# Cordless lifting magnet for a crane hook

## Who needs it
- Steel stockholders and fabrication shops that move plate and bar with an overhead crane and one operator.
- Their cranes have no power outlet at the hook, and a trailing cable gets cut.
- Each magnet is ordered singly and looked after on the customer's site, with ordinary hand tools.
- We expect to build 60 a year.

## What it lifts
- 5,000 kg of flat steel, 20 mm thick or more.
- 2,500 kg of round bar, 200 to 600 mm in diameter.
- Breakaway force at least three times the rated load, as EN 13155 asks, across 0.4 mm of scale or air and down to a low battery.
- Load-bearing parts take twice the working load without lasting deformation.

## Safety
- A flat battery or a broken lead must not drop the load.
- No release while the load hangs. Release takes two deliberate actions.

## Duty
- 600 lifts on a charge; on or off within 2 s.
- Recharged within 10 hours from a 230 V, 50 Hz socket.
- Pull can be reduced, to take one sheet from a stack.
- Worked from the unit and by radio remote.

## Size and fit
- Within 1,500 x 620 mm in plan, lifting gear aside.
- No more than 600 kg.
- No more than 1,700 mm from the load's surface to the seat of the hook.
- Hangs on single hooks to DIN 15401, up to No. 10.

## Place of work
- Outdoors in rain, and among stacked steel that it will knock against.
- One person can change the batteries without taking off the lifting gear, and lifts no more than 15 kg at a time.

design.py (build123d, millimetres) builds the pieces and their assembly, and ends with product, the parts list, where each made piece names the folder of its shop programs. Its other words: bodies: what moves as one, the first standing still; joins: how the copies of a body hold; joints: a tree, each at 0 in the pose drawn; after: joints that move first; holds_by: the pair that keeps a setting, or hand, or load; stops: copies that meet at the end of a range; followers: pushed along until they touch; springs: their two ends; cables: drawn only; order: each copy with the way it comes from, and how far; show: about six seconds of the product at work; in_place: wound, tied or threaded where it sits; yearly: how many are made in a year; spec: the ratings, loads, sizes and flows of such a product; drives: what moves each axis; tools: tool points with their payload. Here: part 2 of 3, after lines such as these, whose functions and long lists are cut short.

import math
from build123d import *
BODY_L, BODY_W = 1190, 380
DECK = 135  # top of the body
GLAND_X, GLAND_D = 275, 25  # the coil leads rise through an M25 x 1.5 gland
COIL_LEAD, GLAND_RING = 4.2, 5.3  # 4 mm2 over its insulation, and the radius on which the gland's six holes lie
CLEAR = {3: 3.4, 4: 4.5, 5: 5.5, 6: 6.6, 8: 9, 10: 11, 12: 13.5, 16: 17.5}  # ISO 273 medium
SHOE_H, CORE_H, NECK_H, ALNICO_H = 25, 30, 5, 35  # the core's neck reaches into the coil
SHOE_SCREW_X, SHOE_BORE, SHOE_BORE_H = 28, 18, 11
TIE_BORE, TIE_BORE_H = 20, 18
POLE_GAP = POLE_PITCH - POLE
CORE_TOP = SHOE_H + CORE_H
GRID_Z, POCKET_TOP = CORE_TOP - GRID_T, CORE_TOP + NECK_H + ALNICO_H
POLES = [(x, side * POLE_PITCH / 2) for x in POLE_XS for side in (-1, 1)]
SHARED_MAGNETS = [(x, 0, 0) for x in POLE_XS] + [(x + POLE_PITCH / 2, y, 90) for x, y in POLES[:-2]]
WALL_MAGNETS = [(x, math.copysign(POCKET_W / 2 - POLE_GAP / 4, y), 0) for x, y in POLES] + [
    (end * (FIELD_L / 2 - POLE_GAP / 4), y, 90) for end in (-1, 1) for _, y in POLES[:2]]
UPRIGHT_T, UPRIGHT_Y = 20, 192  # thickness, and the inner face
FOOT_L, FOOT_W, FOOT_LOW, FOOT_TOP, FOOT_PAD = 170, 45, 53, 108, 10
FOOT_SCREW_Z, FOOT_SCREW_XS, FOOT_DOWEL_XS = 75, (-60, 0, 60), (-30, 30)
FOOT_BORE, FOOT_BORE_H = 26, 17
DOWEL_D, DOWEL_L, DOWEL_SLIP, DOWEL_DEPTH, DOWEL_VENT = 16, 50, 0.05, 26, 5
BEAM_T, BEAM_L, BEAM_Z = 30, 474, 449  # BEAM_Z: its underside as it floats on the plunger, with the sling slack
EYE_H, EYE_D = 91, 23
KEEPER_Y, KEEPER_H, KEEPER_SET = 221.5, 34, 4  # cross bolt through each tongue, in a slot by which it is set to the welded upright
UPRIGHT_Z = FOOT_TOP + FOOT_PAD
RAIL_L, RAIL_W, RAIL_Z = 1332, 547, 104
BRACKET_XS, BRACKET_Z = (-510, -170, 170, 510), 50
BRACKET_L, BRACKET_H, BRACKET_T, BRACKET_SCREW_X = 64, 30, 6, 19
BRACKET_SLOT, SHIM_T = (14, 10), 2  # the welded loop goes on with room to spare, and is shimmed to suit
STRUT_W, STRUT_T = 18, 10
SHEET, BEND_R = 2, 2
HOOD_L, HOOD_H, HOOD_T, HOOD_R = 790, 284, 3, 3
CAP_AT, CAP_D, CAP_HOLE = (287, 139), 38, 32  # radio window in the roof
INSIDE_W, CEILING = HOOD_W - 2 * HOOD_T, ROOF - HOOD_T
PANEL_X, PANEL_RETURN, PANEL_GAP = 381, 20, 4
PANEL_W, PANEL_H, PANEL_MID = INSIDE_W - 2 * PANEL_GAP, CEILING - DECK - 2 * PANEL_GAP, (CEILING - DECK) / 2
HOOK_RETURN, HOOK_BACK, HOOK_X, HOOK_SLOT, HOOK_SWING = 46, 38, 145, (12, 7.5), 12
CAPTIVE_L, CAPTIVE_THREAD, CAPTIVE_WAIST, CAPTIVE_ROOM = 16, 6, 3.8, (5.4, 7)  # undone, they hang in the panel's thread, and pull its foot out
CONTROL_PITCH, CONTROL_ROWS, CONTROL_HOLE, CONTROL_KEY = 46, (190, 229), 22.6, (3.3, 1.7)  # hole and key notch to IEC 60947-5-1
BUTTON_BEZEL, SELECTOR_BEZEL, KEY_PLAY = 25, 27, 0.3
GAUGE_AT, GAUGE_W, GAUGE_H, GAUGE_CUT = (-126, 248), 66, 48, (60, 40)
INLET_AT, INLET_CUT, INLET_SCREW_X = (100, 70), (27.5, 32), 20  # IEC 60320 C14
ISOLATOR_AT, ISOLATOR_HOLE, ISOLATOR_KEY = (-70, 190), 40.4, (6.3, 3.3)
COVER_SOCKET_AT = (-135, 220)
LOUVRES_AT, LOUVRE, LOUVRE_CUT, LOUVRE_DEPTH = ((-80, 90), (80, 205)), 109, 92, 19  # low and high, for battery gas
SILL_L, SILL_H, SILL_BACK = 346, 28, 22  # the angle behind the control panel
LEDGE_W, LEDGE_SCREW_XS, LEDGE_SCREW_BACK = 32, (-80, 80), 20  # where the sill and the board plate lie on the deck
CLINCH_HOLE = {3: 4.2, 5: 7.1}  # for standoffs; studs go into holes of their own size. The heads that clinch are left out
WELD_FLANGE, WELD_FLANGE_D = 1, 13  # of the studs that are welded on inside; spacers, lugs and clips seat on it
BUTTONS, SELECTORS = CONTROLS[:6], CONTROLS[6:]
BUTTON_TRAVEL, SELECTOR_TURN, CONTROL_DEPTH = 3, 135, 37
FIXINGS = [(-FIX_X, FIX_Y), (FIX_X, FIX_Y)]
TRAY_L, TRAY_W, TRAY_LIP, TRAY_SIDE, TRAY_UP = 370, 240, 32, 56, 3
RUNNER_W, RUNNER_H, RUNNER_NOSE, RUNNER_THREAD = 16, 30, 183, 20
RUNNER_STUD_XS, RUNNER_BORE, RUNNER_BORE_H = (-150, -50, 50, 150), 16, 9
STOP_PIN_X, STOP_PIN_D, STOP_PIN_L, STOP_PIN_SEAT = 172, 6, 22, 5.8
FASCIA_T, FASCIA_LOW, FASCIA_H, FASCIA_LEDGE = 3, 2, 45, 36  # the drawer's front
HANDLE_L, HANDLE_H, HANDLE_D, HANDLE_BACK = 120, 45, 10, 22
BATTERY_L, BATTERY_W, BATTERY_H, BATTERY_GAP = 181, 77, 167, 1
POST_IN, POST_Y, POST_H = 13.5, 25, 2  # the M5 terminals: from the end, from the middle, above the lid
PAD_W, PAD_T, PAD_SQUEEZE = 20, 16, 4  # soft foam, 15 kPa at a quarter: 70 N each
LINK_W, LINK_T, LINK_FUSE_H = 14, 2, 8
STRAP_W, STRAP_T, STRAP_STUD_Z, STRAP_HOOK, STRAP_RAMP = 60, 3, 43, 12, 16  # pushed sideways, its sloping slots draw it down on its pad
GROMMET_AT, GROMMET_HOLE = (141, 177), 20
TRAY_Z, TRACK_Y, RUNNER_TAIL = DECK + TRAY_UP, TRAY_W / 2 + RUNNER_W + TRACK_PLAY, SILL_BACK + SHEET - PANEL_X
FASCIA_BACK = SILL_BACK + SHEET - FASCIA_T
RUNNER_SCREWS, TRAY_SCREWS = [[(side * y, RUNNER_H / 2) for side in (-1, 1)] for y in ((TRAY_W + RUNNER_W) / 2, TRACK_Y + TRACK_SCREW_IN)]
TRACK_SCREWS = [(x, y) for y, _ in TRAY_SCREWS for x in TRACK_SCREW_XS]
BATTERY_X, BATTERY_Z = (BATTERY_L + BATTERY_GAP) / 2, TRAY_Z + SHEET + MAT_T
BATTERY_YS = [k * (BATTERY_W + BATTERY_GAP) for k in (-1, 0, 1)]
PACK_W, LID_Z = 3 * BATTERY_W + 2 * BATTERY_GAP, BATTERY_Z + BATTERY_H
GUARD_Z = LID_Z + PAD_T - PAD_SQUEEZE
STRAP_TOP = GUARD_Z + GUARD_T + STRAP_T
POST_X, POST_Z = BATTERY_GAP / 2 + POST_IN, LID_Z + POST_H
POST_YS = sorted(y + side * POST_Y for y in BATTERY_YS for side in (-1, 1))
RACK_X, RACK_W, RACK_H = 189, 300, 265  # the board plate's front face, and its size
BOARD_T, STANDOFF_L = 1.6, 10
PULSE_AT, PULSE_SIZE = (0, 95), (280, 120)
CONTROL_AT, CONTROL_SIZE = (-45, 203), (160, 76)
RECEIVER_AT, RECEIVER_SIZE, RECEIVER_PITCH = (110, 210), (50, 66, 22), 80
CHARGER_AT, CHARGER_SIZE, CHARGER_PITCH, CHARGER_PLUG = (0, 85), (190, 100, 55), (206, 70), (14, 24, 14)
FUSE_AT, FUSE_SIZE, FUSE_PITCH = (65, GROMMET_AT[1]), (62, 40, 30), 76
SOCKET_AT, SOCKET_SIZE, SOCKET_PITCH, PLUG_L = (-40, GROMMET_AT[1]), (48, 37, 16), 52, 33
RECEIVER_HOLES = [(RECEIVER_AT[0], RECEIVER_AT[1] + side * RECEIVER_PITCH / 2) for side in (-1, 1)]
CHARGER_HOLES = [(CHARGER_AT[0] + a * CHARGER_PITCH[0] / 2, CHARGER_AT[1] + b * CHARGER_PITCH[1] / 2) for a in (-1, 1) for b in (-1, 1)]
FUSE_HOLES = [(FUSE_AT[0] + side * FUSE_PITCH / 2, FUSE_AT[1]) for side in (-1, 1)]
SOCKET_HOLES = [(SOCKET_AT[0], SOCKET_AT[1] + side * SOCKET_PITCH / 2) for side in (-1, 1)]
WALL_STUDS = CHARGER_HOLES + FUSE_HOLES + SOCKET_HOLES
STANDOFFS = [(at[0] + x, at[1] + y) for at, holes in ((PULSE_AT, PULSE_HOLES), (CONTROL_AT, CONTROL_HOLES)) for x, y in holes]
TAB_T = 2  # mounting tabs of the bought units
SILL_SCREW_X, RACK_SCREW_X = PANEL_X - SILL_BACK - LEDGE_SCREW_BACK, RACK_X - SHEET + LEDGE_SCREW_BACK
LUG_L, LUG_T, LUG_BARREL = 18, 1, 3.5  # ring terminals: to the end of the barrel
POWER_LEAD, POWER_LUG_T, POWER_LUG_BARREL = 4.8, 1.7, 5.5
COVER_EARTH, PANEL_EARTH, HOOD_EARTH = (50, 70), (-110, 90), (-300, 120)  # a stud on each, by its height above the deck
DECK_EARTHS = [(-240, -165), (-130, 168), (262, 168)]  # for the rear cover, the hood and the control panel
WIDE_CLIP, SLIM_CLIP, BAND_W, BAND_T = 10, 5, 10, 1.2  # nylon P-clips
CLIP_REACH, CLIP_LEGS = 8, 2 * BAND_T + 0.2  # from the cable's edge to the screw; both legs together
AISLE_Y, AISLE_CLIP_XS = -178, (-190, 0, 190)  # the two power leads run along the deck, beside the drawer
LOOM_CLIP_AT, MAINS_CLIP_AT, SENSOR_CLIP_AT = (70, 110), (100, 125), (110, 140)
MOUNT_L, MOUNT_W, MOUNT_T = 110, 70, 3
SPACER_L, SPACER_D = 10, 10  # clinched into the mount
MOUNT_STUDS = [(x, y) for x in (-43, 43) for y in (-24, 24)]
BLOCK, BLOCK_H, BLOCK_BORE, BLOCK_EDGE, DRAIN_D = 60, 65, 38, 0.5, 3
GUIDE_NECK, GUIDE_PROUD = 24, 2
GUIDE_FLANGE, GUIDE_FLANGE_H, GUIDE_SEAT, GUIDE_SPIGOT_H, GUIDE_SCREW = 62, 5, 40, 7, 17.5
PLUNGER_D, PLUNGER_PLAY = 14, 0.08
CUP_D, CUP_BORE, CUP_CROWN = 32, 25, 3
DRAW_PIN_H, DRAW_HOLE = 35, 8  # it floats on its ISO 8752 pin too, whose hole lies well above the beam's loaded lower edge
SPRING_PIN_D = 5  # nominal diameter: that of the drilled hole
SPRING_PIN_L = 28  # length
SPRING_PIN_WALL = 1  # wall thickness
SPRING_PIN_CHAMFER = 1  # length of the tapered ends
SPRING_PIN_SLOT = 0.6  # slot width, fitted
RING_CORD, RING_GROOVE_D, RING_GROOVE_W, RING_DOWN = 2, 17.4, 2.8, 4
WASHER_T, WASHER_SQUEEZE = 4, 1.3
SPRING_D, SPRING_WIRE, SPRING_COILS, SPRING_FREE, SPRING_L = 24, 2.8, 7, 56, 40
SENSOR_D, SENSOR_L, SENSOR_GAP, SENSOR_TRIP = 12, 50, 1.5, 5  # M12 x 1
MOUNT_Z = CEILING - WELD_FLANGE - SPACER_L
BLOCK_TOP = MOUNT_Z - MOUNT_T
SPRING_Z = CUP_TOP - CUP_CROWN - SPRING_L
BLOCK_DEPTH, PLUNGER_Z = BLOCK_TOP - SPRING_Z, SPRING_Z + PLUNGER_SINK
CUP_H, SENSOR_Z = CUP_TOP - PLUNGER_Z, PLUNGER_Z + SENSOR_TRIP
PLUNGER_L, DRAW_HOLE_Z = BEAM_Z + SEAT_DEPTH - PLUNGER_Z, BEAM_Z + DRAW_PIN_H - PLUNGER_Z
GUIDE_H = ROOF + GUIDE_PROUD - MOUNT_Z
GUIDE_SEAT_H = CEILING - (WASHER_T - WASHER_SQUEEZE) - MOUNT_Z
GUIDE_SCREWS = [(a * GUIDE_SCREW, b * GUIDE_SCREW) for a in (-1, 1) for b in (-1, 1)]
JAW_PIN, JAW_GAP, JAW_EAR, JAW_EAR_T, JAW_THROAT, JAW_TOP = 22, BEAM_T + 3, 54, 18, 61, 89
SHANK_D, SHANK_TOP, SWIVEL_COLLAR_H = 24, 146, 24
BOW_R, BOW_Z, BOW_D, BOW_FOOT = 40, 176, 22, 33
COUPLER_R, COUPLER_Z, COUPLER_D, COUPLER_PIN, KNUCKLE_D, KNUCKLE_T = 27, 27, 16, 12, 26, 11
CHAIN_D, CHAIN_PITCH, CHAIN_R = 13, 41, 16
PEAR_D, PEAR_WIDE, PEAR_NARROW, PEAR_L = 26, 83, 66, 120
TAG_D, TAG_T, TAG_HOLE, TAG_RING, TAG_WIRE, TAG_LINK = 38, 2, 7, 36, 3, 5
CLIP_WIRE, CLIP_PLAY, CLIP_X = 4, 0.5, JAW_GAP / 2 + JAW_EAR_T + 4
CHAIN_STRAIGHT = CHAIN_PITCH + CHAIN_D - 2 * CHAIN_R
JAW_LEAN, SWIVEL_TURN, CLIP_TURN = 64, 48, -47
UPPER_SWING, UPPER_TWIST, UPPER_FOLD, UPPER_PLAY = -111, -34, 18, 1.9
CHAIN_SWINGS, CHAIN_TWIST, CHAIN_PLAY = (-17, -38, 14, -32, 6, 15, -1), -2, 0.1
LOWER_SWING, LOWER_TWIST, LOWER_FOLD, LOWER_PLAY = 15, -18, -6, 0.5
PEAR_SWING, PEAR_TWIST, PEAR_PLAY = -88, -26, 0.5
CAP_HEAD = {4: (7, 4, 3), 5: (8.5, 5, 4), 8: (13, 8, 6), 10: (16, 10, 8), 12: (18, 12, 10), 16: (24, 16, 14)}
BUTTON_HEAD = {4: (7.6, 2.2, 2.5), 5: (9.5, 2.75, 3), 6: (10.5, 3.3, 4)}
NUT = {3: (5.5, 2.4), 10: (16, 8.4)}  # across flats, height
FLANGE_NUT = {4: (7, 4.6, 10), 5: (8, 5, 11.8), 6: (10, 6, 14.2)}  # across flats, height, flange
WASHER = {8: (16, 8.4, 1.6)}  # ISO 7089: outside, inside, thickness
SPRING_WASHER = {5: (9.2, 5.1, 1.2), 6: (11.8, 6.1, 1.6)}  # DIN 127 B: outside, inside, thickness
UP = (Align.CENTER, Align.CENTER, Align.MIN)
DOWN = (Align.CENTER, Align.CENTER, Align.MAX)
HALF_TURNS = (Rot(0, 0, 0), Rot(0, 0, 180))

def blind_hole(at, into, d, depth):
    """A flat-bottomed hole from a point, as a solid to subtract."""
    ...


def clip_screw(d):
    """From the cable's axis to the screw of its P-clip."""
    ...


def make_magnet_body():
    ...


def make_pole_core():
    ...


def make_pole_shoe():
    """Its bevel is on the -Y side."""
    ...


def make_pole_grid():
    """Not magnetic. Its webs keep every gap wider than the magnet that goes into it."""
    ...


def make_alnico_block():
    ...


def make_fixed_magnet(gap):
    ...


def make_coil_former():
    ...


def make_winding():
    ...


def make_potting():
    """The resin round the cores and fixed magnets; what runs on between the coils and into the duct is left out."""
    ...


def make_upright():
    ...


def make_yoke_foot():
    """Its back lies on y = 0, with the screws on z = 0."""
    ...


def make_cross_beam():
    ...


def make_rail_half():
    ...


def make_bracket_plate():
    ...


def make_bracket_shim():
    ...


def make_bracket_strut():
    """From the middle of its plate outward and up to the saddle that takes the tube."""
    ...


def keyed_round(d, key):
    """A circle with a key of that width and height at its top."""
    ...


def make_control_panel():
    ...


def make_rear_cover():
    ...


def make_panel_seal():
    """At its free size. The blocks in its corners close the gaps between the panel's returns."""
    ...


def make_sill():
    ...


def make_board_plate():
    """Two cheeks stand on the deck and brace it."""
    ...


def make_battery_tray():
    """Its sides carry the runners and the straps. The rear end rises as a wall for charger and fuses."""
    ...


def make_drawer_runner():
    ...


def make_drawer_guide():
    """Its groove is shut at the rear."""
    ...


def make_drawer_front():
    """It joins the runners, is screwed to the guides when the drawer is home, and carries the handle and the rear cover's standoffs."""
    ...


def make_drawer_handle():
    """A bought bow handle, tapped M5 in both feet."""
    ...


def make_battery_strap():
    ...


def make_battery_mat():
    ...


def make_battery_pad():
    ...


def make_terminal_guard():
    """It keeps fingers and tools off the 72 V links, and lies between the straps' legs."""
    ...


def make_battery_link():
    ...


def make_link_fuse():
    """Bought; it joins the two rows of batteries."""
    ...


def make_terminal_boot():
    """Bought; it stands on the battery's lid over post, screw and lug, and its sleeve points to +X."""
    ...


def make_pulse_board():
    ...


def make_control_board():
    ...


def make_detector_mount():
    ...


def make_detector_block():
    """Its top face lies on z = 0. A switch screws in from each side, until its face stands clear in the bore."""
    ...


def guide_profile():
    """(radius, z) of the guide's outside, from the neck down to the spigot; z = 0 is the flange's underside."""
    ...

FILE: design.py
def make_plunger_guide():
    bore = PLUNGER_D / 2
    with BuildPart() as guide:
        with BuildSketch(Plane.XZ):
            Polygon(*guide_profile(), (bore + 0.5, -GUIDE_SPIGOT_H), (bore, 0.5 - GUIDE_SPIGOT_H), (bore, GUIDE_H - 0.5), (bore + 0.5, GUIDE_H), align=None)
        revolve(axis=Axis.Z)
        with Locations((0, 0, GUIDE_H - RING_DOWN)):
            Cylinder(RING_GROOVE_D / 2, RING_GROOVE_W, mode=Mode.SUBTRACT)
        with Locations(*[(x, y, GUIDE_FLANGE_H) for x, y in GUIDE_SCREWS]):
            Hole(CLEAR[4] / 2)
    return guide.part


def plunger_profile():
    """(radius, z) from the top of the rod down to the cup's rim, which is z = 0."""
    rod, top = (PLUNGER_D - PLUNGER_PLAY) / 2, PLUNGER_L
    return [(rod - 1, top), (rod, top - 2), (rod, CUP_H), (CUP_D / 2, CUP_H), (CUP_D / 2, 0.5), (CUP_D / 2 - 0.5, 0)]


def make_plunger():
    with BuildPart() as plunger:
        with BuildSketch(Plane.XZ):
            Polygon((0, PLUNGER_L), *plunger_profile(), (0, 0), align=None)
        revolve(axis=Axis.Z)
        Cylinder(CUP_BORE / 2, CUP_H - CUP_CROWN, align=UP, mode=Mode.SUBTRACT)  # for the spring
        add(blind_hole((-PLUNGER_D, 0, DRAW_HOLE_Z), (1, 0, 0), DRAW_HOLE, 2 * PLUNGER_D), mode=Mode.SUBTRACT)
    return plunger.part


def make_spring_pin_pin():
    with BuildPart() as pin:
        with Locations((0, 0, -SPRING_PIN_L / 2)):
            Cylinder(SPRING_PIN_D / 2, SPRING_PIN_L)
            chamfer(pin.edges().filter_by(GeomType.CIRCLE), SPRING_PIN_CHAMFER, 0.5 * SPRING_PIN_WALL)
            Cylinder(SPRING_PIN_D / 2 - SPRING_PIN_WALL, SPRING_PIN_L, mode=Mode.SUBTRACT)
        with Locations((0, -SPRING_PIN_D / 2, -SPRING_PIN_L / 2)):
            Box(SPRING_PIN_SLOT, SPRING_PIN_D, SPRING_PIN_L, mode=Mode.SUBTRACT)
    return pin.part


def ring(outer, inner, height):
    with BuildPart() as tube:
        with BuildSketch():
            Circle(outer / 2)
            Circle(inner / 2, mode=Mode.SUBTRACT)
        extrude(amount=height)
    return tube.part


def make_plunger_spring():
    return ring(SPRING_D, SPRING_D - 2 * SPRING_WIRE, SPRING_L)


def make_roof_washer():
    return ring(GUIDE_SEAT, GUIDE_NECK, WASHER_T)


def make_torus(d, wire):
    with BuildPart() as torus:
        Torus(d / 2, wire / 2)
    return torus.part


def make_landing_switch():
    """Its sensing face lies on z = 0."""
    with BuildPart() as switch:
        Cylinder(SENSOR_D / 2, SENSOR_L, align=UP)
        Cylinder(3.5, SENSOR_L + 6, align=UP)
    return switch.part


# ======================================================================== Sling (bought, certified)


def make_swivel_jaw():
    """The pin's axis is X."""
    leg, crown = (JAW_GAP + JAW_EAR_T) / 2, JAW_THROAT + JAW_EAR_T / 2
    with BuildPart() as jaw:
        with BuildSketch(Plane.YZ.offset(JAW_GAP / 2), Plane.YZ.offset(-JAW_GAP / 2 - JAW_EAR_T)):
            Circle(JAW_EAR / 2)
        extrude(amount=JAW_EAR_T)
        fillet(jaw.edges().filter_by(GeomType.CIRCLE), 4)
        with BuildLine(Plane.XZ) as path:
            FilletPolyline((leg, 0), (leg, crown), (-leg, crown), (-leg, 0), radius=14)
        with BuildSketch():
            with Locations((leg, 0)):
                RectangleRounded(JAW_EAR_T - 1, 32, 7)
        sweep(path=path.line)
        with Locations((0, 0, crown)):
            Cone(15, 21, JAW_TOP - crown, align=UP)
            Cylinder(SHANK_D / 2, SHANK_TOP - crown, align=UP)
        chamfer(jaw.faces().sort_by(Axis.Z)[-1].edges(), 2)
        Cylinder(JAW_PIN / 2 + 0.1, 4 * leg, rotation=(0, 90, 0), mode=Mode.SUBTRACT)
    return jaw.part


def make_swivel_eye():
    """Drawn about the jaw's pin, like the jaw."""
    collar = JAW_TOP + 0.2 + SWIVEL_COLLAR_H / 2
    start, end = [(side * BOW_R * math.cos(math.radians(5)), BOW_Z - BOW_R * math.sin(math.radians(5))) for side in (1, -1)]
    with BuildPart() as eye:
        with BuildLine(Plane.XZ) as path:
            FilletPolyline(end, (-BOW_FOOT, collar), (BOW_FOOT, collar), start, radius=13)
            TangentArc(start, end, tangent=(start[0] - BOW_FOOT, start[1] - collar))
        with BuildSketch(Plane.YZ):
            with Locations((0, collar)):
                Circle(BOW_D / 2)
        sweep(path=path.line)
        with BuildSketch(Plane.XZ) as boss:
            with Locations((0, collar)):
                Rectangle(25, SWIVEL_COLLAR_H, align=(Align.MIN, Align.CENTER))
            fillet(boss.vertices().group_by(Axis.X)[-1], 4)
        revolve(axis=Axis.Z)
        with Locations((0, 0, collar)):
            Cylinder(SHANK_D / 2 + 0.2, SWIVEL_COLLAR_H + 2, mode=Mode.SUBTRACT)
    return eye.part


def make_swivel_nut():
    """With its thrust washer; pinned to the shank by the swivel's maker."""
    with BuildPart() as nut:
        Cylinder(20, 3, align=UP)
        with Locations((0, 0, 3)):
            add(make_nut(SHANK_D, 36, 19))
        Hole(SHANK_D / 2)
    return nut.part


def make_jaw_pin():
    """Along Z, with the middle of the jaw on z = 0."""
    cheek = JAW_GAP / 2 + JAW_EAR_T
    with BuildPart() as pin:
        with BuildSketch(Plane.XZ):
            Polygon((0, -cheek - 8), (14, -cheek - 8), (16, -cheek - 6), (16, -cheek), (JAW_PIN / 2, -cheek),
                    (JAW_PIN / 2, CLIP_X + 6), (JAW_PIN / 2 - 2, CLIP_X + 8), (0, CLIP_X + 8), align=None)
        revolve(axis=Axis.Z)
        with Locations((0, 0, CLIP_X)):
            Cylinder((CLIP_WIRE + CLIP_PLAY) / 2, 2 * JAW_PIN, rotation=(0, 90, 0), mode=Mode.SUBTRACT)
    return pin.part


def make_r_clip():
    """Pushed right home, so that the pin sits in its loop; the wavy leg crosses over the straight one."""
    with BuildPart() as clip:
        with BuildLine() as wire:
            Line((98, 0, 0), (-12, 0, 0))
            Spline((-12, 0, 0), (-22, -13, 0), (-9, -29, 1), (13, -27, 3), (36, 0, 5), (60, 10, 5), (76, 21, 5), (100, 22, 5), tangents=((-1, 0, 0), (1, -0.2, 0)))
        with BuildSketch(Plane((98, 0, 0), z_dir=(-1, 0, 0))):
            Circle(CLIP_WIRE / 2)
        sweep(path=wire.line)
    return clip.part


def make_coupler_half():
    """One leg ends in a blade and the other in a fork; the load pin's axis is X."""
    knee = KNUCKLE_D / 2 + 1
    with BuildPart() as half:
        for x, thick, reach in ((COUPLER_R, KNUCKLE_T, 20), (-COUPLER_R, 2 * KNUCKLE_T + 3, 18)):
            with BuildSketch(Plane.YZ.offset(x)):
                Circle(KNUCKLE_D / 2)
                with Locations((0, reach)):
                    Circle(COUPLER_D / 2 + 1)
                make_hull()
            extrude(amount=thick / 2, both=True)
        with BuildLine(Plane.XZ) as path:
            Line((COUPLER_R, knee), (COUPLER_R, COUPLER_Z))
            CenterArc((0, COUPLER_Z), COUPLER_R, 0, 180)
            Line((-COUPLER_R, COUPLER_Z), (-COUPLER_R, knee))
        with BuildSketch(Plane.XY.offset(knee)):
            with Locations((COUPLER_R, 0)):
                Circle(COUPLER_D / 2)
        sweep(path=path.line)
        with Locations((-COUPLER_R, 0, 0)):
            Box(KNUCKLE_T + 0.4, 2 * KNUCKLE_D, 2 * knee + 0.5, mode=Mode.SUBTRACT)
        Cylinder(COUPLER_PIN / 2 + 0.05, 4 * COUPLER_R, rotation=(0, 90, 0), mode=Mode.SUBTRACT)
    return half.part


def make_coupler_pin():
    """With the spring sleeve that locks it, between the knuckles."""
    fork = KNUCKLE_T + 1.5
    with BuildPart() as pin:
        Cylinder(COUPLER_PIN / 2, 2 * (COUPLER_R + fork), rotation=(0, 90, 0))
        Cylinder(COUPLER_PIN / 2 + 2, 2 * (COUPLER_R - fork) - 0.2, rotation=(0, 90, 0))
    return pin.part


def welded_link(d, near, far, length):
    """A closed ring of two arcs and two straights; the first arc's centre is the origin."""
    slant = math.degrees(math.asin((near - far) / length))
    with BuildPart() as link:
        with BuildLine(Plane.XZ) as path:
            a = CenterArc((0, 0), near, 180 - slant, 180 + 2 * slant)
            b = CenterArc((0, length), far, slant, 180 - 2 * slant)
            Line(a @ 1, b @ 0)
            Line(b @ 1, a @ 0)
        with BuildSketch(Plane(path.wire() @ 0, z_dir=path.wire() % 0)):
            Circle(d / 2)
        sweep(path=path.wire())
    return link.part


def make_chain_link():
    return welded_link(CHAIN_D, CHAIN_R, CHAIN_R, CHAIN_STRAIGHT)


def make_master_link():
    return welded_link(PEAR_D, PEAR_WIDE, PEAR_NARROW, PEAR_L)


def make_tag():
    """Its hole is the origin."""
    with BuildPart() as tag:
        with BuildSketch():
            with Locations((TAG_D / 2 - TAG_HOLE, 0)):
                Circle(TAG_D / 2)
            Circle(TAG_HOLE / 2, mode=Mode.SUBTRACT)
        extrude(amount=TAG_T / 2, both=True)
    return tag.part


# ======================================================================== Bought electrics
# Panel parts seat on z = 0, with their bodies toward -Z.


def panel_key(barrel, hole, notch):
    """The nose on a barrel, which stands in the panel's notch."""
    with BuildPart() as key:
        extrude(keyed_round(barrel, (notch[0] - KEY_PLAY, notch[1] + (hole - barrel) / 2 - KEY_PLAY)), KEY_PLAY - SHEET)
    return key.part


def make_control_body(bezel, keyed=False):
    """Barrel of a 22 mm stainless push button or selector."""
    with BuildPart() as body:
        Cylinder(bezel / 2, 2.2, align=UP)
        chamfer(body.edges().sort_by(Axis.Z)[-1], 0.8)
        Cylinder(11, 16, align=DOWN)
        if keyed:
            add(panel_key(22, CONTROL_HOLE, CONTROL_KEY))
        Cylinder(10, CONTROL_DEPTH - 7, align=DOWN)
        with Locations((-5.5, 0), (0, 0), (5.5, 0), (0, -5.5), (0, 5.5)):
            Box(0.5, 2.8, CONTROL_DEPTH, align=DOWN)
        with Locations((0, 0, 2.2)):
            Cylinder(9.7, 0.5, mode=Mode.SUBTRACT)  # light ring
            Cylinder(8.6, 2.6 + BUTTON_TRAVEL, align=DOWN, mode=Mode.SUBTRACT)
    return body.part


def make_button_cap():
    with BuildPart() as cap:
        with Locations((0, 0, -0.3)):
            Cylinder(8.5, 2.8, align=UP)
        fillet(cap.edges().sort_by(Axis.Z)[-1], 0.25)
    return cap.part


def make_selector_knob():
    with BuildPart() as knob:
        with Locations((0, 0, -0.3 - BUTTON_TRAVEL)):
            Cylinder(8.5, 10, align=UP)
        with BuildSketch(Plane.XY.offset(5)):
            SlotOverall(21, 7)
        extrude(amount=10)
        fillet(knob.faces().sort_by(Axis.Z)[-1].edges(), 1.5)
    return knob.part


def snaps(cut):
    """Two barbs that catch behind the panel, on both sides of a cut-out."""
    with BuildPart() as barbs:
        for side in (-1, 1):
            with BuildSketch(Plane.XZ):
                Polygon((side * (cut / 2 - 0.5), -SHEET - 0.1), (side * (cut / 2 + 0.6), -SHEET - 0.1), (side * (cut / 2 - 0.5), -SHEET - 7), align=None)
            extrude(amount=4, both=True)
    return barbs.part


def make_gauge_case():
    cut_w, cut_h = GAUGE_CUT
    with BuildPart() as case:
        with BuildSketch():
            RectangleRounded(GAUGE_W, GAUGE_H, 8)
        extrude(amount=3)
        chamfer(case.faces().sort_by(Axis.Z)[-1].edges(), 1)
        with BuildSketch():
            RectangleRounded(cut_w - 0.4, cut_h - 0.4, 2)
        extrude(amount=-22)
        add(snaps(cut_w))
        with BuildSketch(Plane.XY.offset(1)):
            add(gauge_face())
        extrude(amount=2, mode=Mode.SUBTRACT)
    return case.part


def gauge_face():
    """The dark face inside the bezel; the case stands through it as the display's frame."""
    with BuildSketch() as face:
        RectangleRounded(GAUGE_W - 12, GAUGE_H - 11, 4)
        Rectangle(38, 24, mode=Mode.SUBTRACT)
        Rectangle(30, 15)
    return face.sketch


def make_gauge_glass():
    with BuildPart() as glass:
        extrude(gauge_face().faces().sort_by(SortBy.AREA)[-1], 1.5)
    return glass.part


def make_gauge_display():
    with BuildPart() as display:
        extrude(gauge_face().faces().sort_by(SortBy.AREA)[0], 1.5)
    return display.part


def make_filter_louvre():
    """Its slats fall outward; the filter mat lies behind them."""
    with BuildPart() as louvre:
        with BuildSketch():
            RectangleRounded(LOUVRE, LOUVRE, 4)
        extrude(amount=4)
        with BuildSketch():
            RectangleRounded(LOUVRE_CUT - 0.4, LOUVRE_CUT - 0.4, 2)
        extrude(amount=-LOUVRE_DEPTH)
        add(snaps(LOUVRE_CUT))
        with BuildSketch(Plane.YZ):
            with GridLocations(12, 0, 6, 1):
                Polygon((-6, 4), (0, 4), (6, -6), (0, -6), align=None)
        extrude(amount=LOUVRE_CUT / 2 - 5, both=True, mode=Mode.SUBTRACT)
    return louvre.part


def grommet(hole, panel, bore, across, flange, skin):
    with BuildPart() as rubber:
        with Locations((0, 0, flange / 2), (0, 0, -panel - flange / 2)):
            Cylinder(across / 2, flange)
        fillet(rubber.edges().filter_by(GeomType.CIRCLE), 0.4 * flange)
        Cylinder(hole / 2, panel, align=DOWN)
        with Locations((0, 0, flange - skin)):
            Cylinder(bore / 2, panel + 2 * flange, align=DOWN, mode=Mode.SUBTRACT)
    return rubber.part


def make_grommet():
    return grommet(GROMMET_HOLE, SHEET, 14, 24, 2, 0)


def make_roof_cap():
    """A blind grommet, whose wall the hole squeezes by an eighth."""
    return grommet(CAP_HOLE + 0.8, HOOD_T, 26.5, CAP_D, 1.8, 1.5)


def make_mains_inlet():
    """IEC 60320 C14, with a fuse drawer."""
    pins = ((-7, 3), (7, 3), (0, 7))
    with BuildPart() as inlet:
        with BuildSketch():
            RectangleRounded(31, 36, 2)
            with GridLocations(2 * INLET_SCREW_X, 0, 2, 1):
                Circle(5)
            make_hull()
        extrude(amount=3)
        with BuildSketch():
            RectangleRounded(INLET_CUT[0] - 0.4, INLET_CUT[1] - 0.4, 2.3)
        extrude(amount=-24)
        with BuildSketch(Plane.XY.offset(3)):
            Polygon((-12.3, -3.3), (12.3, -3.3), (12.3, 8.3), (7.3, 13.3), (-7.3, 13.3), (-12.3, 8.3), align=None)
        extrude(amount=-16.5, mode=Mode.SUBTRACT)
        with Locations(*[(x, y, -14) for x, y in pins]):
            Box(2, 4, 15.5, align=UP)
            Box(0.8, 6.3, 18, align=DOWN)
        with Locations((-INLET_SCREW_X, 0, 3), (INLET_SCREW_X, 0, 3)):
            CounterSinkHole(CLEAR[3] / 2, 6.72 / 2, counter_sink_angle=90)
        with BuildSketch(Plane.XY.offset(3)):
            with Locations((0, -10.2)):
                Rectangle(24, 8)
                Rectangle(23, 7, mode=Mode.SUBTRACT)
        extrude(amount=-1.5, mode=Mode.SUBTRACT)
    return inlet.part


def make_isolator_body():
    with BuildPart() as body:
        Cylinder(26, 5, align=UP)
        chamfer(body.edges().sort_by(Axis.Z)[-1], 1.5)
        Cylinder(20, 16, align=DOWN)
        add(panel_key(40, ISOLATOR_HOLE, ISOLATOR_KEY))
        Cylinder(18, 45, align=DOWN)
        with GridLocations(20, 0, 2, 1):
            Cylinder(3, 57, align=DOWN)  # terminal studs
        with Locations((0, 0, 5)):
            Cylinder(6.05, 12, align=DOWN, mode=Mode.SUBTRACT)
        with Locations((0, 0, -5.4)):
            Cylinder(8.1, 3.2, mode=Mode.SUBTRACT)
    return body.part


def make_isolator_knob():
    with BuildPart() as knob:
        with Locations((0, 0, 5.1)):
            Cylinder(6, 12, align=DOWN)
            Cylinder(19, 4, align=UP)
        with Locations((0, 0, -5.4)):
            Cylinder(8, 3)  # retaining collar
        with BuildSketch(Plane.XY.offset(6)):
            SlotOverall(46, 11, rotation=90)
        extrude(amount=16)
        fillet(knob.faces().sort_by(Axis.Z)[-1].edges(), 3)
    return knob.part


def make_battery():
    """Its terminals are at the -X end."""
    posts = [(POST_IN - BATTERY_L / 2, side * POST_Y, BATTERY_H) for side in (-1, 1)]
    with BuildPart() as battery:
        with BuildSketch():
            RectangleRounded(BATTERY_L, BATTERY_W, 4)
        extrude(amount=BATTERY_H)
        with Locations(*posts):
            Cylinder(6, POST_H, align=UP)
            with Locations((0, 0, POST_H)):
                Hole(5 / 2, 12)
    return battery.part


def boxed_unit(size, holes, centre):
    """A case on a base plate with screw holes."""
    holes = [(x - centre[0], y - centre[1]) for x, y in holes]
    with BuildPart() as unit:
        with BuildSketch():
            RectangleRounded(size[0], size[1], 3)
        extrude(amount=size[2])
        with BuildSketch():
            RectangleRounded(max(size[0], 2 * holes[-1][0] + 12), max(size[1], 2 * holes[-1][1] + 12), 3)
            with Locations(*holes):
                Circle(CLEAR[4] / 2, mode=Mode.SUBTRACT)
        extrude(amount=TAB_T)
    return unit.part


def make_charger():
    with BuildPart() as charger:
        add(boxed_unit(CHARGER_SIZE, CHARGER_HOLES, CHARGER_AT))
        with Locations((-(CHARGER_SIZE[0] + CHARGER_PLUG[0]) / 2, 0, CHARGER_SIZE[2] / 2)):
            Box(*CHARGER_PLUG)  # keyed mains plug
        with Locations((0, 0, CHARGER_SIZE[2])):
            with GridLocations(10, 0, 17, 1):
                Box(6, CHARGER_SIZE[1], 10, align=DOWN, mode=Mode.SUBTRACT)  # cooling fins
    return charger.part


def make_fuse_box():
    return boxed_unit(FUSE_SIZE, FUSE_HOLES, FUSE_AT)


def make_battery_socket():
    """Its mouth is at -X."""
    length, width, height = SOCKET_SIZE
    with BuildPart() as socket:
        add(boxed_unit(SOCKET_SIZE, SOCKET_HOLES, SOCKET_AT))
        with Locations((-length / 2, 0, (height + TAB_T) / 2)):
            Box(PLUG_L, width - 6, height - 7, mode=Mode.SUBTRACT)
    return socket.part


def make_battery_plug():
    """Drawn in its socket's place."""
    length, width, height = SOCKET_SIZE
    with BuildPart() as plug:
        with Locations((-length / 2, 0, (height + TAB_T) / 2)):
            Box(PLUG_L, width, height - TAB_T, align=(Align.MAX, Align.CENTER, Align.CENTER))
            fillet(plug.edges().filter_by(Axis.X), 2)
            Box(PLUG_L - 1, width - 6.1, height - 7.1)
    return plug.part


def make_receiver():
    with BuildPart() as receiver:
        add(boxed_unit(RECEIVER_SIZE, RECEIVER_HOLES, RECEIVER_AT))
        with Locations((17, 24, 0)):
            Cylinder(4.5, CAP_AT[0] - RACK_X, align=UP)  # stub aerial, which ends below the roof cap
    return receiver.part


def make_ring_terminal(stud, thick, barrel):
    """Its barrel points to +X."""
    with BuildPart() as terminal:
        with BuildSketch():
            Circle(stud - 0.25)
            Rectangle(LUG_L - 2, 0.7 * barrel, align=(Align.MIN, Align.CENTER))
        extrude(amount=thick)
        with BuildSketch(Plane.YZ.offset(LUG_L)):
            with Locations((0, barrel / 2 + 0.1)):
                Circle(barrel / 2)
        extrude(amount=-8)
        Hole(stud / 2 + 0.15)
    return terminal.part


def gland_holes():
    return [tuple(Vector(GLAND_RING, 0).rotate(Axis.Z, 60 * k))[:2] for k in range(6)]


def make_gland():
    """M25 x 1.5, screwed into the deck, with its six-hole insert."""
    with BuildPart() as gland:
        with BuildSketch(Plane.XZ):
            Polygon((8.5, -8), (GLAND_D / 2, -8), (GLAND_D / 2, 0), (14, 0), (14, 19), (10, 27), (8.5, 27), (8.5, 24), (0, 24), (0, 12), (8.5, 12), align=None)
        revolve(axis=Axis.Z)
        for z, height in ((0, 6.5), (8, 10)):
            with BuildSketch(Plane.XY.offset(z)):
                RegularPolygon(14.5, 6, major_radius=False)
                Circle(GLAND_D / 2, mode=Mode.SUBTRACT)
            extrude(amount=height)
        with Locations(*gland_holes()):
            Hole(COIL_LEAD / 2)
    return gland.part


def make_p_clip(d):
    """It lies on z = 0; the cable runs along Y above the origin, and the screw is at +X."""
    loop, knee, upper, end = (d + BAND_T) / 2, 1 + BAND_T / 2, CLIP_LEGS - BAND_T / 2, clip_screw(d) + 5
    fall = math.degrees(math.asin((d / 2 + BAND_T - upper - knee) / (loop + knee)))
    x = (loop + knee) * math.cos(math.radians(fall))
    with BuildPart() as clip:
        with BuildLine(Plane.XZ) as path:
            Line((end, BAND_T / 2), (0, BAND_T / 2))
            CenterArc((0, d / 2 + BAND_T), loop, -90, -270 - fall)
            CenterArc((x, upper + knee), knee, 180 - fall, 90 + fall)
            Line((x, upper), (end, upper))
        with BuildSketch(Plane((end, 0, BAND_T / 2), x_dir=(0, 1, 0), z_dir=(-1, 0, 0))):
            Rectangle(BAND_W, BAND_T)
        sweep(path=path.line)
        with Locations((clip_screw(d), 0)):
            Cylinder(2.2, 4 * CLIP_LEGS, mode=Mode.SUBTRACT)
        fillet(clip.edges().filter_by(Axis.Z).group_by(Axis.X)[-1], 0.4 * BAND_W)
    return clip.part


# ======================================================================== Standard fasteners


def socket_screw(d, length, head, key):
    """head: the (radius, z) points of its outline, from the bearing face up."""
    top = head[-1][1]
    with BuildPart() as screw:
        with BuildSketch(Plane.XZ):
            Polygon((0, -length), (d / 2 - 0.5, -length), (d / 2, 0.5 - length), (d / 2, head[0][1]), *head, (0, top), align=None)
        revolve(axis=Axis.Z)
        with BuildSketch(Plane.XY.offset(top)):
            RegularPolygon(key / 2, 6, major_radius=False)
        extrude(amount=-0.55 * (top - head[0][1]), mode=Mode.SUBTRACT)
    return screw.part


def make_cap_screw(d, length):
    """ISO 4762"""
    across, high, key = CAP_HEAD[d]
    return socket_screw(d, length, [(across / 2, 0), (across / 2, 0.9 * high), (across / 2 - 0.1 * high, high)], key)


def make_countersunk_screw(length):
    """ISO 10642 M3"""
    return socket_screw(3, length, [(1.51, -1.85), (3.36, 0)], 2)


def domed_screw(d, length, across, high):
    with BuildPart() as screw:
        with BuildSketch(Plane.XZ):
            with BuildLine():
                Polyline((across / 4, high), (0, high), (0, -length), (d / 2 - 0.4, -length), (d / 2, 0.4 - length), (d / 2, 0), (across / 2, 0), (across / 2, 0.2 * high))
                RadiusArc((across / 2, 0.2 * high), (across / 4, high), -0.55 * across)
            make_face()
        revolve(axis=Axis.Z)
    return screw.part


def make_button_screw(d, length):
    """ISO 7380"""
    across, high, key = BUTTON_HEAD[d]
    with BuildPart() as screw:
        add(domed_screw(d, length, across, high))
        with BuildSketch(Plane.XY.offset(high)):
            RegularPolygon(key / 2, 6, major_radius=False)
        extrude(amount=-0.6 * high, mode=Mode.SUBTRACT)
    return screw.part


def make_captive_screw():
    """An M5 button head, waisted behind its thread."""
    with BuildPart() as screw:
        add(make_button_screw(5, CAPTIVE_L))
        with Locations((0, 0, CAPTIVE_THREAD - CAPTIVE_L)):
            add(ring(6, CAPTIVE_WAIST, CAPTIVE_L - CAPTIVE_THREAD), mode=Mode.SUBTRACT)
    return screw.part


def make_sill_standoff():
    """Its free end is counterbored, so that a captive screw leaves this thread before it meets the panel's."""
    with BuildPart() as standoff:
        add(ring(CLINCH_HOLE[5], 5, SILL_BACK))
        with Locations((0, 0, SILL_BACK)):
            Cylinder(CAPTIVE_ROOM[0] / 2, CAPTIVE_ROOM[1], align=DOWN, mode=Mode.SUBTRACT)
    return standoff.part


def make_pan_screw(length):
    """ISO 7045 M3"""
    with BuildPart() as screw:
        add(domed_screw(3, length, 5.6, 2.4))
        with Locations(Location((0, 0, 2.4), 0), Location((0, 0, 2.4), 90)):
            Box(3, 0.7, 2.8, mode=Mode.SUBTRACT)
    return screw.part


def make_nut(d, flats, height):
    with BuildPart() as nut:
        Cylinder(0.578 * flats, height, align=UP)
        chamfer(nut.edges().filter_by(GeomType.CIRCLE), min(0.07 * flats, height / 5))
        with BuildSketch():
            RegularPolygon(flats / 2, 6, major_radius=False)
            Circle(d / 2, mode=Mode.SUBTRACT)
        extrude(amount=height, mode=Mode.INTERSECT)
    return nut.part


def make_lock_nut(d):
    """ISO 7040"""
    flats, height = NUT[d]
    with BuildPart() as nut:
        add(make_nut(d, flats, height))
        with Locations((0, 0, height)):
            add(ring(0.94 * flats, d, 0.3 * d))
    return nut.part


def make_flange_nut(d):
    """DIN 6923; the teeth under its flange are left out."""
    flats, height, flange = FLANGE_NUT[d]
    with BuildPart() as nut:
        add(make_nut(d, flats, height))
        add(ring(flange, d, 0.2 * d))
    return nut.part


def make_weld_stud(d, length):
    with BuildPart() as stud:
        add(make_pin(d, length))
        Cylinder(WELD_FLANGE_D / 2, WELD_FLANGE, align=UP)
    return stud.part


def make_pin(d, length):
    with BuildPart() as pin:
        Cylinder(d / 2, length, align=UP)
        chamfer(pin.edges().filter_by(GeomType.CIRCLE).sort_by(Axis.Z)[-1], 0.1 * d)
    return pin.part


# ======================================================================== Places

FLIP = Rot(180, 0, 0)
FRONT = Plane((PANEL_X, 0, DECK), x_dir=(0, -1, 0), z_dir=(-1, 0, 0)).location  # the end panels' outer faces; Z points into the housing
REAR = HALF_TURNS[1] * FRONT
FRONT_WALL = Plane((RACK_X, 0, DECK), x_dir=(0, 1, 0), z_dir=(1, 0, 0)).location  # board plate and drawer's wall; Z points away from the batteries
REAR_WALL = Plane((-TRAY_L / 2, 0, TRAY_Z), x_dir=(0, -1, 0), z_dir=(-1, 0, 0)).location
UNDER_ROOF = Pos(0, 0, CEILING)
FLANKS = [turn * Plane((0, -BODY_W / 2, 0), x_dir=(1, 0, 0), z_dir=(0, -1, 0)).location for turn in HALF_TURNS]  # near, then far; Z points out
BOARD_UP = STANDOFF_L - SHEET
PULSE_PLACE, CONTROL_PLACE = FRONT_WALL * Pos(*PULSE_AT, BOARD_UP), FRONT_WALL * Pos(*CONTROL_AT, BOARD_UP)
SENSOR_PLACES = [turn * Pos(0, CUP_D / 2 + SENSOR_GAP, SENSOR_Z) * Rot(-90, 0, 0) for turn in HALF_TURNS]
DRAWER_SIDES = [Pos(0, 0, DECK + RUNNER_H / 2) * Rot(turn, 0, 0) for turn in (90, -90)]  # near, then far; Z points out
FASCIA = REAR * Pos(0, 0, FASCIA_BACK)
HANDLE_PLACE = FASCIA * Pos(0, FASCIA_H, HANDLE_BACK) * Rot(-90, 0, 0)
COVER_SOCKET = REAR * Location((*COVER_SOCKET_AT, SHEET + WELD_FLANGE), 90)  # mouth down
# Earth points as (place, turns of its lugs): studs on the rear cover, the hood and the control panel, and their screws in the deck.
EARTH_STUDS = [(REAR * Pos(*COVER_EARTH, SHEET), (0, 180, 90)), (Pos(HOOD_EARTH[0], INSIDE_W / 2, DECK + HOOD_EARTH[1]) * Rot(90, 0, 0), (0,)),
               (FRONT * Pos(*PANEL_EARTH, SHEET), (90,))]
STUD_LUGS = [place * Location((0, 0, WELD_FLANGE + k * LUG_T), turn) for place, turns in EARTH_STUDS for k, turn in enumerate(turns)]
DECK_LUGS = [Location((*at, DECK), turn) for at, turn in zip(DECK_EARTHS, (180, 180, 0))]
AISLE_CLIPS = [Location((x, AISLE_Y, DECK), 90) for x in AISLE_CLIP_XS]
LOOM_CLIP = FRONT * Pos(*LOOM_CLIP_AT, SHEET + WELD_FLANGE)
MAINS_CLIP = REAR * Location((*MAINS_CLIP_AT, SHEET + WELD_FLANGE), -90)
SENSOR_CLIPS = [UNDER_ROOF * Pos(SENSOR_CLIP_AT[0], side * SENSOR_CLIP_AT[1], -WELD_FLANGE) * FLIP * Rot(0, 0, side * 90) for side in (1, -1)]


def outside(panel, at, out=0):
    """Place of a part that seats on a panel's outer face."""
    return panel * Pos(*at, -out) * Rot(0, 180, 0)

def hooked(centre, swing, radii, bars, twist, play):
    """From the centre of one ring's far arc to the centre of the near arc of the ring that hangs in it."""
    return centre * Rot(0, swing, 0) * Pos(0, 0, sum(radii) - sum(bars) / 2 - play) * Rot(0, 0, 90 + twist)


PIN_PLACE = Pos(0, 0, BEAM_Z + EYE_H)
JAW_PLACE = PIN_PLACE * Rot(JAW_LEAN, 0, 0)
EYE_PLACE = JAW_PLACE * Rot(0, 0, SWIVEL_TURN)
CLIP_PLACE = PIN_PLACE * Plane.YZ.location * Rot(0, 0, CLIP_TURN)
PIVOTS = [EYE_PLACE * Pos(0, 0, BOW_Z)]  # about whose Y each ring swings, down the sling
UPPER_PIN = hooked(PIVOTS[-1], UPPER_SWING, (BOW_R, COUPLER_R), (BOW_D, COUPLER_D), UPPER_TWIST, UPPER_PLAY) * Pos(0, 0, COUPLER_Z)
PIVOTS.append(UPPER_PIN * Rot(UPPER_FOLD, 0, 0) * Pos(0, 0, COUPLER_Z))
LINK_PLACES = []
for swing in CHAIN_SWINGS:
    above = (CHAIN_R, CHAIN_D) if LINK_PLACES else (COUPLER_R, COUPLER_D)
    LINK_PLACES.append(hooked(PIVOTS[-1], swing, (above[0], CHAIN_R), (above[1], CHAIN_D), CHAIN_TWIST, CHAIN_PLAY))
    PIVOTS.append(LINK_PLACES[-1] * Pos(0, 0, CHAIN_STRAIGHT))
LOWER_PIN = hooked(PIVOTS[-1], LOWER_SWING, (CHAIN_R, COUPLER_R), (CHAIN_D, COUPLER_D), LOWER_TWIST, LOWER_PLAY) * Pos(0, 0, COUPLER_Z)
PIVOTS.append(hooked(LOWER_PIN * Rot(LOWER_FOLD, 0, 0) * Pos(0, 0, COUPLER_Z), 0, (COUPLER_R, PEAR_WIDE), (COUPLER_D, PEAR_D), PEAR_TWIST, PEAR_PLAY))
TAG_RING_PLACE = LINK_PLACES[TAG_LINK] * Pos(CHAIN_R - (CHAIN_D + TAG_WIRE) / 2 - 0.6, 0, CHAIN_STRAIGHT / 2) * Rot(0, -50, 0) * Pos(TAG_RING / 2, 0, 0)
TAG_PLACE = TAG_RING_PLACE * Pos(TAG_RING / 2, 0, 0) * Rot(90, 0, 0) * Rot(0, 0, 25) * Pos((TAG_HOLE - TAG_WIRE) / 2 - 0.1, 0, 0)

if __name__ == "__main__":
    core, shoe, alnico, former, winding = make_pole_core(), make_pole_shoe(), make_alnico_block(), make_coil_former(), make_winding()
    shared_magnet, wall_magnet = make_fixed_magnet(POLE_GAP), make_fixed_magnet(POLE_GAP / 2)
    tie_screw, shoe_screw, foot_screw, bracket_screw = make_cap_screw(12, 70), make_cap_screw(10, 30), make_cap_screw(16, 55), make_cap_screw(8, 25)
    keeper_bolt, keeper_nut, dowel = make_cap_screw(10, 45), make_lock_nut(10), make_pin(DOWEL_D, DOWEL_L)
    upright, foot, rail, plate, strut = make_upright(), make_yoke_foot(), make_rail_half(), make_bracket_plate(), make_bracket_strut()
    shim, bracket_washer, seal, louvre = make_bracket_shim(), ring(*WASHER[8]), make_panel_seal(), make_filter_louvre()
    runner, track, stop_pin, runner_stud = make_drawer_runner(), make_drawer_guide(), make_pin(STOP_PIN_D, STOP_PIN_L), make_pin(5, 15)
    runner_screw, track_screw, handle_screw = make_button_screw(6, 20), make_button_screw(6, 40), make_button_screw(5, 12)
    socket, plug, boot, switch, switch_nut = make_battery_socket(), make_battery_plug(), make_terminal_boot(), make_landing_switch(), make_nut(SENSOR_D, 18, 6)
    battery, strap, pad, link = make_battery(), make_battery_strap(), make_battery_pad(), make_battery_link()
    deck_screw, panel_screw, aisle_screw = make_button_screw(6, 12), make_captive_screw(), make_button_screw(4, 10)
    terminal_screw, guide_screw, terminal_washer, earth_washer = make_cap_screw(5, 10), make_cap_screw(4, 16), ring(*SPRING_WASHER[5]), ring(*SPRING_WASHER[6])
    board_screw, inlet_screw, inlet_nut = make_pan_screw(6), make_countersunk_screw(10), make_nut(3, *NUT[3])
    standoff, sill_standoff, spacer = ring(CLINCH_HOLE[3], 3, STANDOFF_L), make_sill_standoff(), ring(SPACER_D, CLEAR[6], SPACER_L + MOUNT_T)
    unit_stud, strap_stud = make_pin(4, 10), make_pin(6, 15)
    mount_stud, earth_stud, clip_stud, weld_pin = make_weld_stud(5, 20), make_weld_stud(5, 10), make_weld_stud(4, 10), make_weld_stud(6, 10)
    nut_4, nut_5, nut_6 = make_flange_nut(4), make_flange_nut(5), make_flange_nut(6)
    earth_lug, deck_lug, battery_lug = make_ring_terminal(5, LUG_T, LUG_BARREL), make_ring_terminal(6, LUG_T, LUG_BARREL), make_ring_terminal(5, POWER_LUG_T, POWER_LUG_BARREL)
    wide_clip, slim_clip = make_p_clip(WIDE_CLIP), make_p_clip(SLIM_CLIP)
    button_body, selector_body = make_control_body(BUTTON_BEZEL), make_control_body(SELECTOR_BEZEL, keyed=True)
    control_nut, button_cap, knob = make_nut(22, 25, 3), make_button_cap(), make_selector_knob()
    half, coupler_pin, chain_link = make_coupler_half(), make_coupler_pin(), make_chain_link()

    shoe_places = [Location((x, y, 0), 0 if y > 0 else 180) for x, y in POLES]
    bracket_places = [flank * Pos(x, BRACKET_Z, SHIM_T) for flank in FLANKS for x in BRACKET_XS]
    bracket_seats = [place * Pos(x, 0, BRACKET_T) for place in bracket_places for x in (-BRACKET_SCREW_X, BRACKET_SCREW_X)]
    runner_places = [side * Pos(x, 0, TRAY_W / 2) for side in DRAWER_SIDES for x in RUNNER_STUD_XS]
    socket_places = [COVER_SOCKET * Pos(0, side * SOCKET_PITCH / 2) for side in (-1, 1)]
    keeper_places = [Pos(0, side * KEEPER_Y, BEAM_Z + KEEPER_H) for side in (-1, 1)]
    link_places = [Location((end * POST_X, sum(POST_YS[k:k + 2]) / 2, POST_Z), 90) for end in (-1, 1) for k in (1, 3)]
    post_places = [Pos(end * POST_X, y, POST_Z + (LINK_T if k else POWER_LUG_T)) for end in (-1, 1) for k, y in enumerate(POST_YS)]
    unit_places = [FRONT_WALL * Pos(*at) for at in RECEIVER_HOLES] + [REAR_WALL * Pos(*at) for at in WALL_STUDS]
    strap_places = [turn * Pos(end * BATTERY_X, -TRAY_W / 2, TRAY_Z + STRAP_STUD_Z) * Rot(90, 0, 0) for turn in HALF_TURNS for end in (-1, 1)]
    clip_places = [place * Pos(clip_screw(d), 0) for place, d in zip([*SENSOR_CLIPS, MAINS_CLIP, LOOM_CLIP], [SLIM_CLIP] * 3 + [WIDE_CLIP])]
    mount_places = [UNDER_ROOF * Pos(*at) * FLIP for at in MOUNT_STUDS]
    fixings = [(panel, at) for panel in (FRONT, REAR) for at in FIXINGS]
    inlet_holes = [(INLET_AT[0] + side * INLET_SCREW_X, INLET_AT[1]) for side in (-1, 1)]

    assembly = Compound(children=[
        Location() * make_magnet_body(),  # Magnet body-1
        *[Pos(x, y, CORE_TOP) * former for x, y in POLES],  # Coil former
        *[Pos(x, y, CORE_TOP) * winding for x, y in POLES],  # Winding
        *[Pos(x, y, CORE_TOP + NECK_H) * alnico for x, y in POLES],  # AlNiCo block
        Pos(0, 0, GRID_Z) * make_pole_grid(),  # Pole grid-1
        *[Pos(x, y, SHOE_H) * core for x, y in POLES],  # Pole core
        *[Pos(x, y, SHOE_H + TIE_BORE_H) * FLIP * tie_screw for x, y in POLES],  # Tie screw
        *[Location((x, y, GRID_Z), turn) * shared_magnet for x, y, turn in SHARED_MAGNETS],  # Shared magnet
        *[Location((x, y, GRID_Z), turn) * wall_magnet for x, y, turn in WALL_MAGNETS],  # Wall magnet
        Location() * make_potting(),  # Potting-1
        *[place * shoe for place in shoe_places],  # Pole shoe
        *[place * Pos(x, 0, SHOE_BORE_H) * FLIP * shoe_screw for place in shoe_places for x in (-SHOE_SCREW_X, SHOE_SCREW_X)],  # Shoe screw
        Pos(GLAND_X, 0, DECK) * make_gland(),  # Coil gland-1

        *[flank * Pos(x, FOOT_SCREW_Z, -DOWEL_L / 2) * dowel for flank in FLANKS for x in FOOT_DOWEL_XS],  # Foot dowel
        *[flank * Pos(0, FOOT_SCREW_Z) * Rot(-90, 0, 180) * foot for flank in FLANKS],  # Yoke foot
        *[flank * Pos(0, UPRIGHT_Z, UPRIGHT_Y - BODY_W / 2) * upright for flank in FLANKS],  # Upright
        *[flank * Pos(x, FOOT_SCREW_Z, FOOT_W - FOOT_BORE_H) * foot_screw for flank in FLANKS for x in FOOT_SCREW_XS],  # Foot screw
        Pos(-BEAM_T / 2, 0, BEAM_Z) * Plane.YZ.location * make_cross_beam(),  # Cross beam-1
        Pos(SPRING_PIN_L / 2, 0, BEAM_Z + DRAW_PIN_H) * Plane.YZ.location * make_spring_pin_pin(),  # Draw pin-1
        *[place * Plane.YZ.offset(BEAM_T / 2).location * keeper_bolt for place in keeper_places],  # Keeper bolt
        *[place * Pos(-BEAM_T / 2, 0, 0) * Rot(0, -90, 0) * keeper_nut for place in keeper_places],  # Keeper nut

        *[turn * Pos(0, 0, RAIL_Z) * rail for turn in HALF_TURNS],  # Rail half
        *[place * plate for place in bracket_places],  # Bracket plate
        *[place * Pos(STRUT_T / 2, 0, BRACKET_T) * Rot(0, -90, 0) * strut for place in bracket_places],  # Bracket strut
        *[place * Pos(0, 0, -SHIM_T) * shim for place in bracket_places],  # Bracket shim
        *[seat * bracket_washer for seat in bracket_seats],  # Bracket washer
        *[seat * Pos(0, 0, WASHER[8][2]) * bracket_screw for seat in bracket_seats],  # Bracket screw

        FRONT_WALL * Pos(0, 0, -SHEET) * make_board_plate(),  # Board plate-1
        *[Pos(RACK_SCREW_X, y, DECK + SHEET) * deck_screw for y in LEDGE_SCREW_XS],  # Plate screw
        *[FRONT_WALL * Pos(x, y, -SHEET) * standoff for x, y in STANDOFFS],  # Standoff
        PULSE_PLACE * make_pulse_board(),  # Pulse board-1
        CONTROL_PLACE * make_control_board(),  # Control board-1
        *[FRONT_WALL * Pos(x, y, BOARD_UP + BOARD_T) * board_screw for x, y in STANDOFFS],  # Board screw
        FRONT_WALL * Pos(*RECEIVER_AT) * make_receiver(),  # Radio receiver-1

        *[side * Pos(0, 0, TRACK_Y) * track for side in DRAWER_SIDES],  # Drawer guide
        *[Pos(x, y, DECK + RUNNER_H) * track_screw for x, y in TRACK_SCREWS],  # Drawer guide screw
        Pos(0, 0, TRAY_Z) * make_battery_tray(),  # Battery tray-1
        *[side * Pos(0, 0, TRAY_W / 2) * runner for side in DRAWER_SIDES],  # Drawer runner
        *[side * Pos(STOP_PIN_X, 0, TRAY_W / 2) * stop_pin for side in DRAWER_SIDES],  # Stop pin
        *[place * Pos(0, 0, -SHEET) * runner_stud for place in runner_places],  # Runner stud
        *[place * Pos(0, 0, RUNNER_W - RUNNER_BORE_H) * nut_5 for place in runner_places],  # Runner nut
        FASCIA * make_drawer_front(),  # Drawer front-1
        *[outside(FASCIA, at) * runner_screw for at in RUNNER_SCREWS],  # Runner screw
        *[outside(FASCIA, at) * deck_screw for at in TRAY_SCREWS],  # Tray screw
        HANDLE_PLACE * make_drawer_handle(),  # Drawer handle-1
        *[HANDLE_PLACE * Pos(side * HANDLE_L / 2, 0, -FASCIA_T) * FLIP * handle_screw for side in (-1, 1)],  # Handle screw
        Pos(0, 0, TRAY_Z + SHEET) * make_battery_mat(),  # Battery mat-1
        *[turn * Pos(BATTERY_X, y, BATTERY_Z) * battery for turn in HALF_TURNS for y in BATTERY_YS],  # Battery
        *[place * link for place in link_places],  # Battery link
        Pos(0, POST_YS[-1], POST_Z) * make_link_fuse(),  # Link fuse-1
        *[Location((end * POST_X, POST_YS[0], POST_Z), -90) * battery_lug for end in (-1, 1)],  # Battery lug
        *[place * terminal_washer for place in post_places],  # Terminal washer
        *[place * Pos(0, 0, SPRING_WASHER[5][2]) * terminal_screw for place in post_places],  # Terminal screw
        *[Location((end * POST_X, POST_YS[0], LID_Z), -90) * boot for end in (-1, 1)],  # Terminal boot
        *[Pos(end * BATTERY_X, 0, GUARD_Z - PAD_T) * pad for end in (-1, 1)],  # Battery pad
        Pos(0, 0, GUARD_Z) * make_terminal_guard(),  # Terminal guard-1
        *[turn * Pos(BATTERY_X, 0, STRAP_TOP) * FLIP * strap for turn in HALF_TURNS],  # Battery strap
        *[place * Pos(0, 0, -SHEET) * strap_stud for place in strap_places],  # Strap stud
        *[place * Pos(0, 0, STRAP_T) * nut_6 for place in strap_places],  # Strap nut
        REAR_WALL * Pos(*GROMMET_AT) * make_grommet(),  # Grommet-1
        REAR_WALL * Pos(*CHARGER_AT) * make_charger(),  # Charger-1
        REAR_WALL * Pos(*FUSE_AT) * make_fuse_box(),  # Fuse box-1
        REAR_WALL * Pos(*SOCKET_AT) * socket,  # Battery socket-1
        REAR_WALL * Pos(*SOCKET_AT) * plug,  # Battery plug-1
        *[place * Pos(0, 0, -SHEET) * unit_stud for place in unit_places],  # Unit stud
        *[place * Pos(0, 0, TAB_T) * nut_4 for place in unit_places],  # Unit nut

        *[place * mount_stud for place in mount_places],  # Mount stud
        *[place * Pos(0, 0, WELD_FLANGE) * spacer for place in mount_places],  # Mount spacer
        Pos(0, 0, BLOCK_TOP) * make_detector_mount(),  # Detector mount-1
        *[place * Pos(0, 0, CEILING - BLOCK_TOP) * nut_5 for place in mount_places],  # Mount nut
        Pos(0, 0, BLOCK_TOP) * make_detector_block(),  # Detector block-1
        Pos(0, 0, SPRING_Z) * make_plunger_spring(),  # Plunger spring-1
        Pos(0, 0, PLUNGER_Z) * make_plunger(),  # Plunger-1
        Pos(0, 0, MOUNT_Z) * make_plunger_guide(),  # Plunger guide-1
        Pos(0, 0, MOUNT_Z + GUIDE_H - RING_DOWN) * make_torus(PLUNGER_D + RING_CORD, RING_CORD),  # Plunger O-ring-1
        *[Pos(x, y, MOUNT_Z + GUIDE_FLANGE_H) * guide_screw for x, y in GUIDE_SCREWS],  # Guide screw
        Pos(0, 0, MOUNT_Z + GUIDE_SEAT_H) * make_roof_washer(),  # Roof washer-1
        *[place * switch for place in SENSOR_PLACES],  # Landing switch
        *[turn * Pos(0, BLOCK / 2, SENSOR_Z) * Rot(-90, 0, 0) * switch_nut for turn in HALF_TURNS],  # Landing switch nut

        FRONT * Pos(0, 0, SILL_BACK) * make_sill(),  # Sill-1
        *[Pos(SILL_SCREW_X, y, DECK + SHEET) * deck_screw for y in LEDGE_SCREW_XS],  # Sill screw
        *[panel * Pos(*at, SILL_BACK + SHEET) * FLIP * sill_standoff for panel, at in fixings],  # Sill standoff
        *[UNDER_ROOF * turn * Pos(PANEL_X - HOOK_BACK, y) * FLIP * weld_pin for turn in HALF_TURNS for y in (-HOOK_X, HOOK_X)],  # Hook pin
        FRONT * make_control_panel(),  # Control panel-1
        REAR * make_rear_cover(),  # Rear cover-1
        *[outside(panel, at) * panel_screw for panel, at in fixings],  # Panel screw
        *[panel * Pos(0, PANEL_MID, SHEET) * seal for panel in (FRONT, REAR)],  # Panel seal
        *[outside(FRONT, at) * button_body for at in BUTTONS],  # Button body
        *[outside(FRONT, at) * button_cap for at in BUTTONS],  # Button cap
        *[FRONT * Pos(*at, SHEET) * control_nut for at in BUTTONS],  # Button nut
        *[outside(FRONT, at) * selector_body for at in SELECTORS],  # Selector body
        *[outside(FRONT, at) * Rot(0, 0, 90 + SELECTOR_TURN / 2) * knob for at in SELECTORS],  # Selector knob
        *[FRONT * Pos(*at, SHEET) * control_nut for at in SELECTORS],  # Selector nut
        outside(FRONT, GAUGE_AT) * make_gauge_case(),  # Gauge case-1
        outside(FRONT, GAUGE_AT, 1) * make_gauge_glass(),  # Gauge face-1
        outside(FRONT, GAUGE_AT, 1) * make_gauge_display(),  # Gauge display-1
        outside(REAR, INLET_AT) * make_mains_inlet(),  # Mains inlet-1
        *[outside(REAR, at, 3) * inlet_screw for at in inlet_holes],  # Inlet screw
        *[REAR * Pos(*at, SHEET) * inlet_nut for at in inlet_holes],  # Inlet nut
        outside(REAR, ISOLATOR_AT) * make_isolator_body(),  # Isolator body-1
        outside(REAR, ISOLATOR_AT) * make_isolator_knob(),  # Isolator knob-1
        REAR * Pos(*ISOLATOR_AT, SHEET) * make_nut(40, 46, 6),  # Isolator nut-1
        COVER_SOCKET * socket,  # Cover socket-1
        COVER_SOCKET * plug,  # Cover plug-1
        *[place * Pos(0, 0, -WELD_FLANGE) * clip_stud for place in socket_places],  # Socket stud
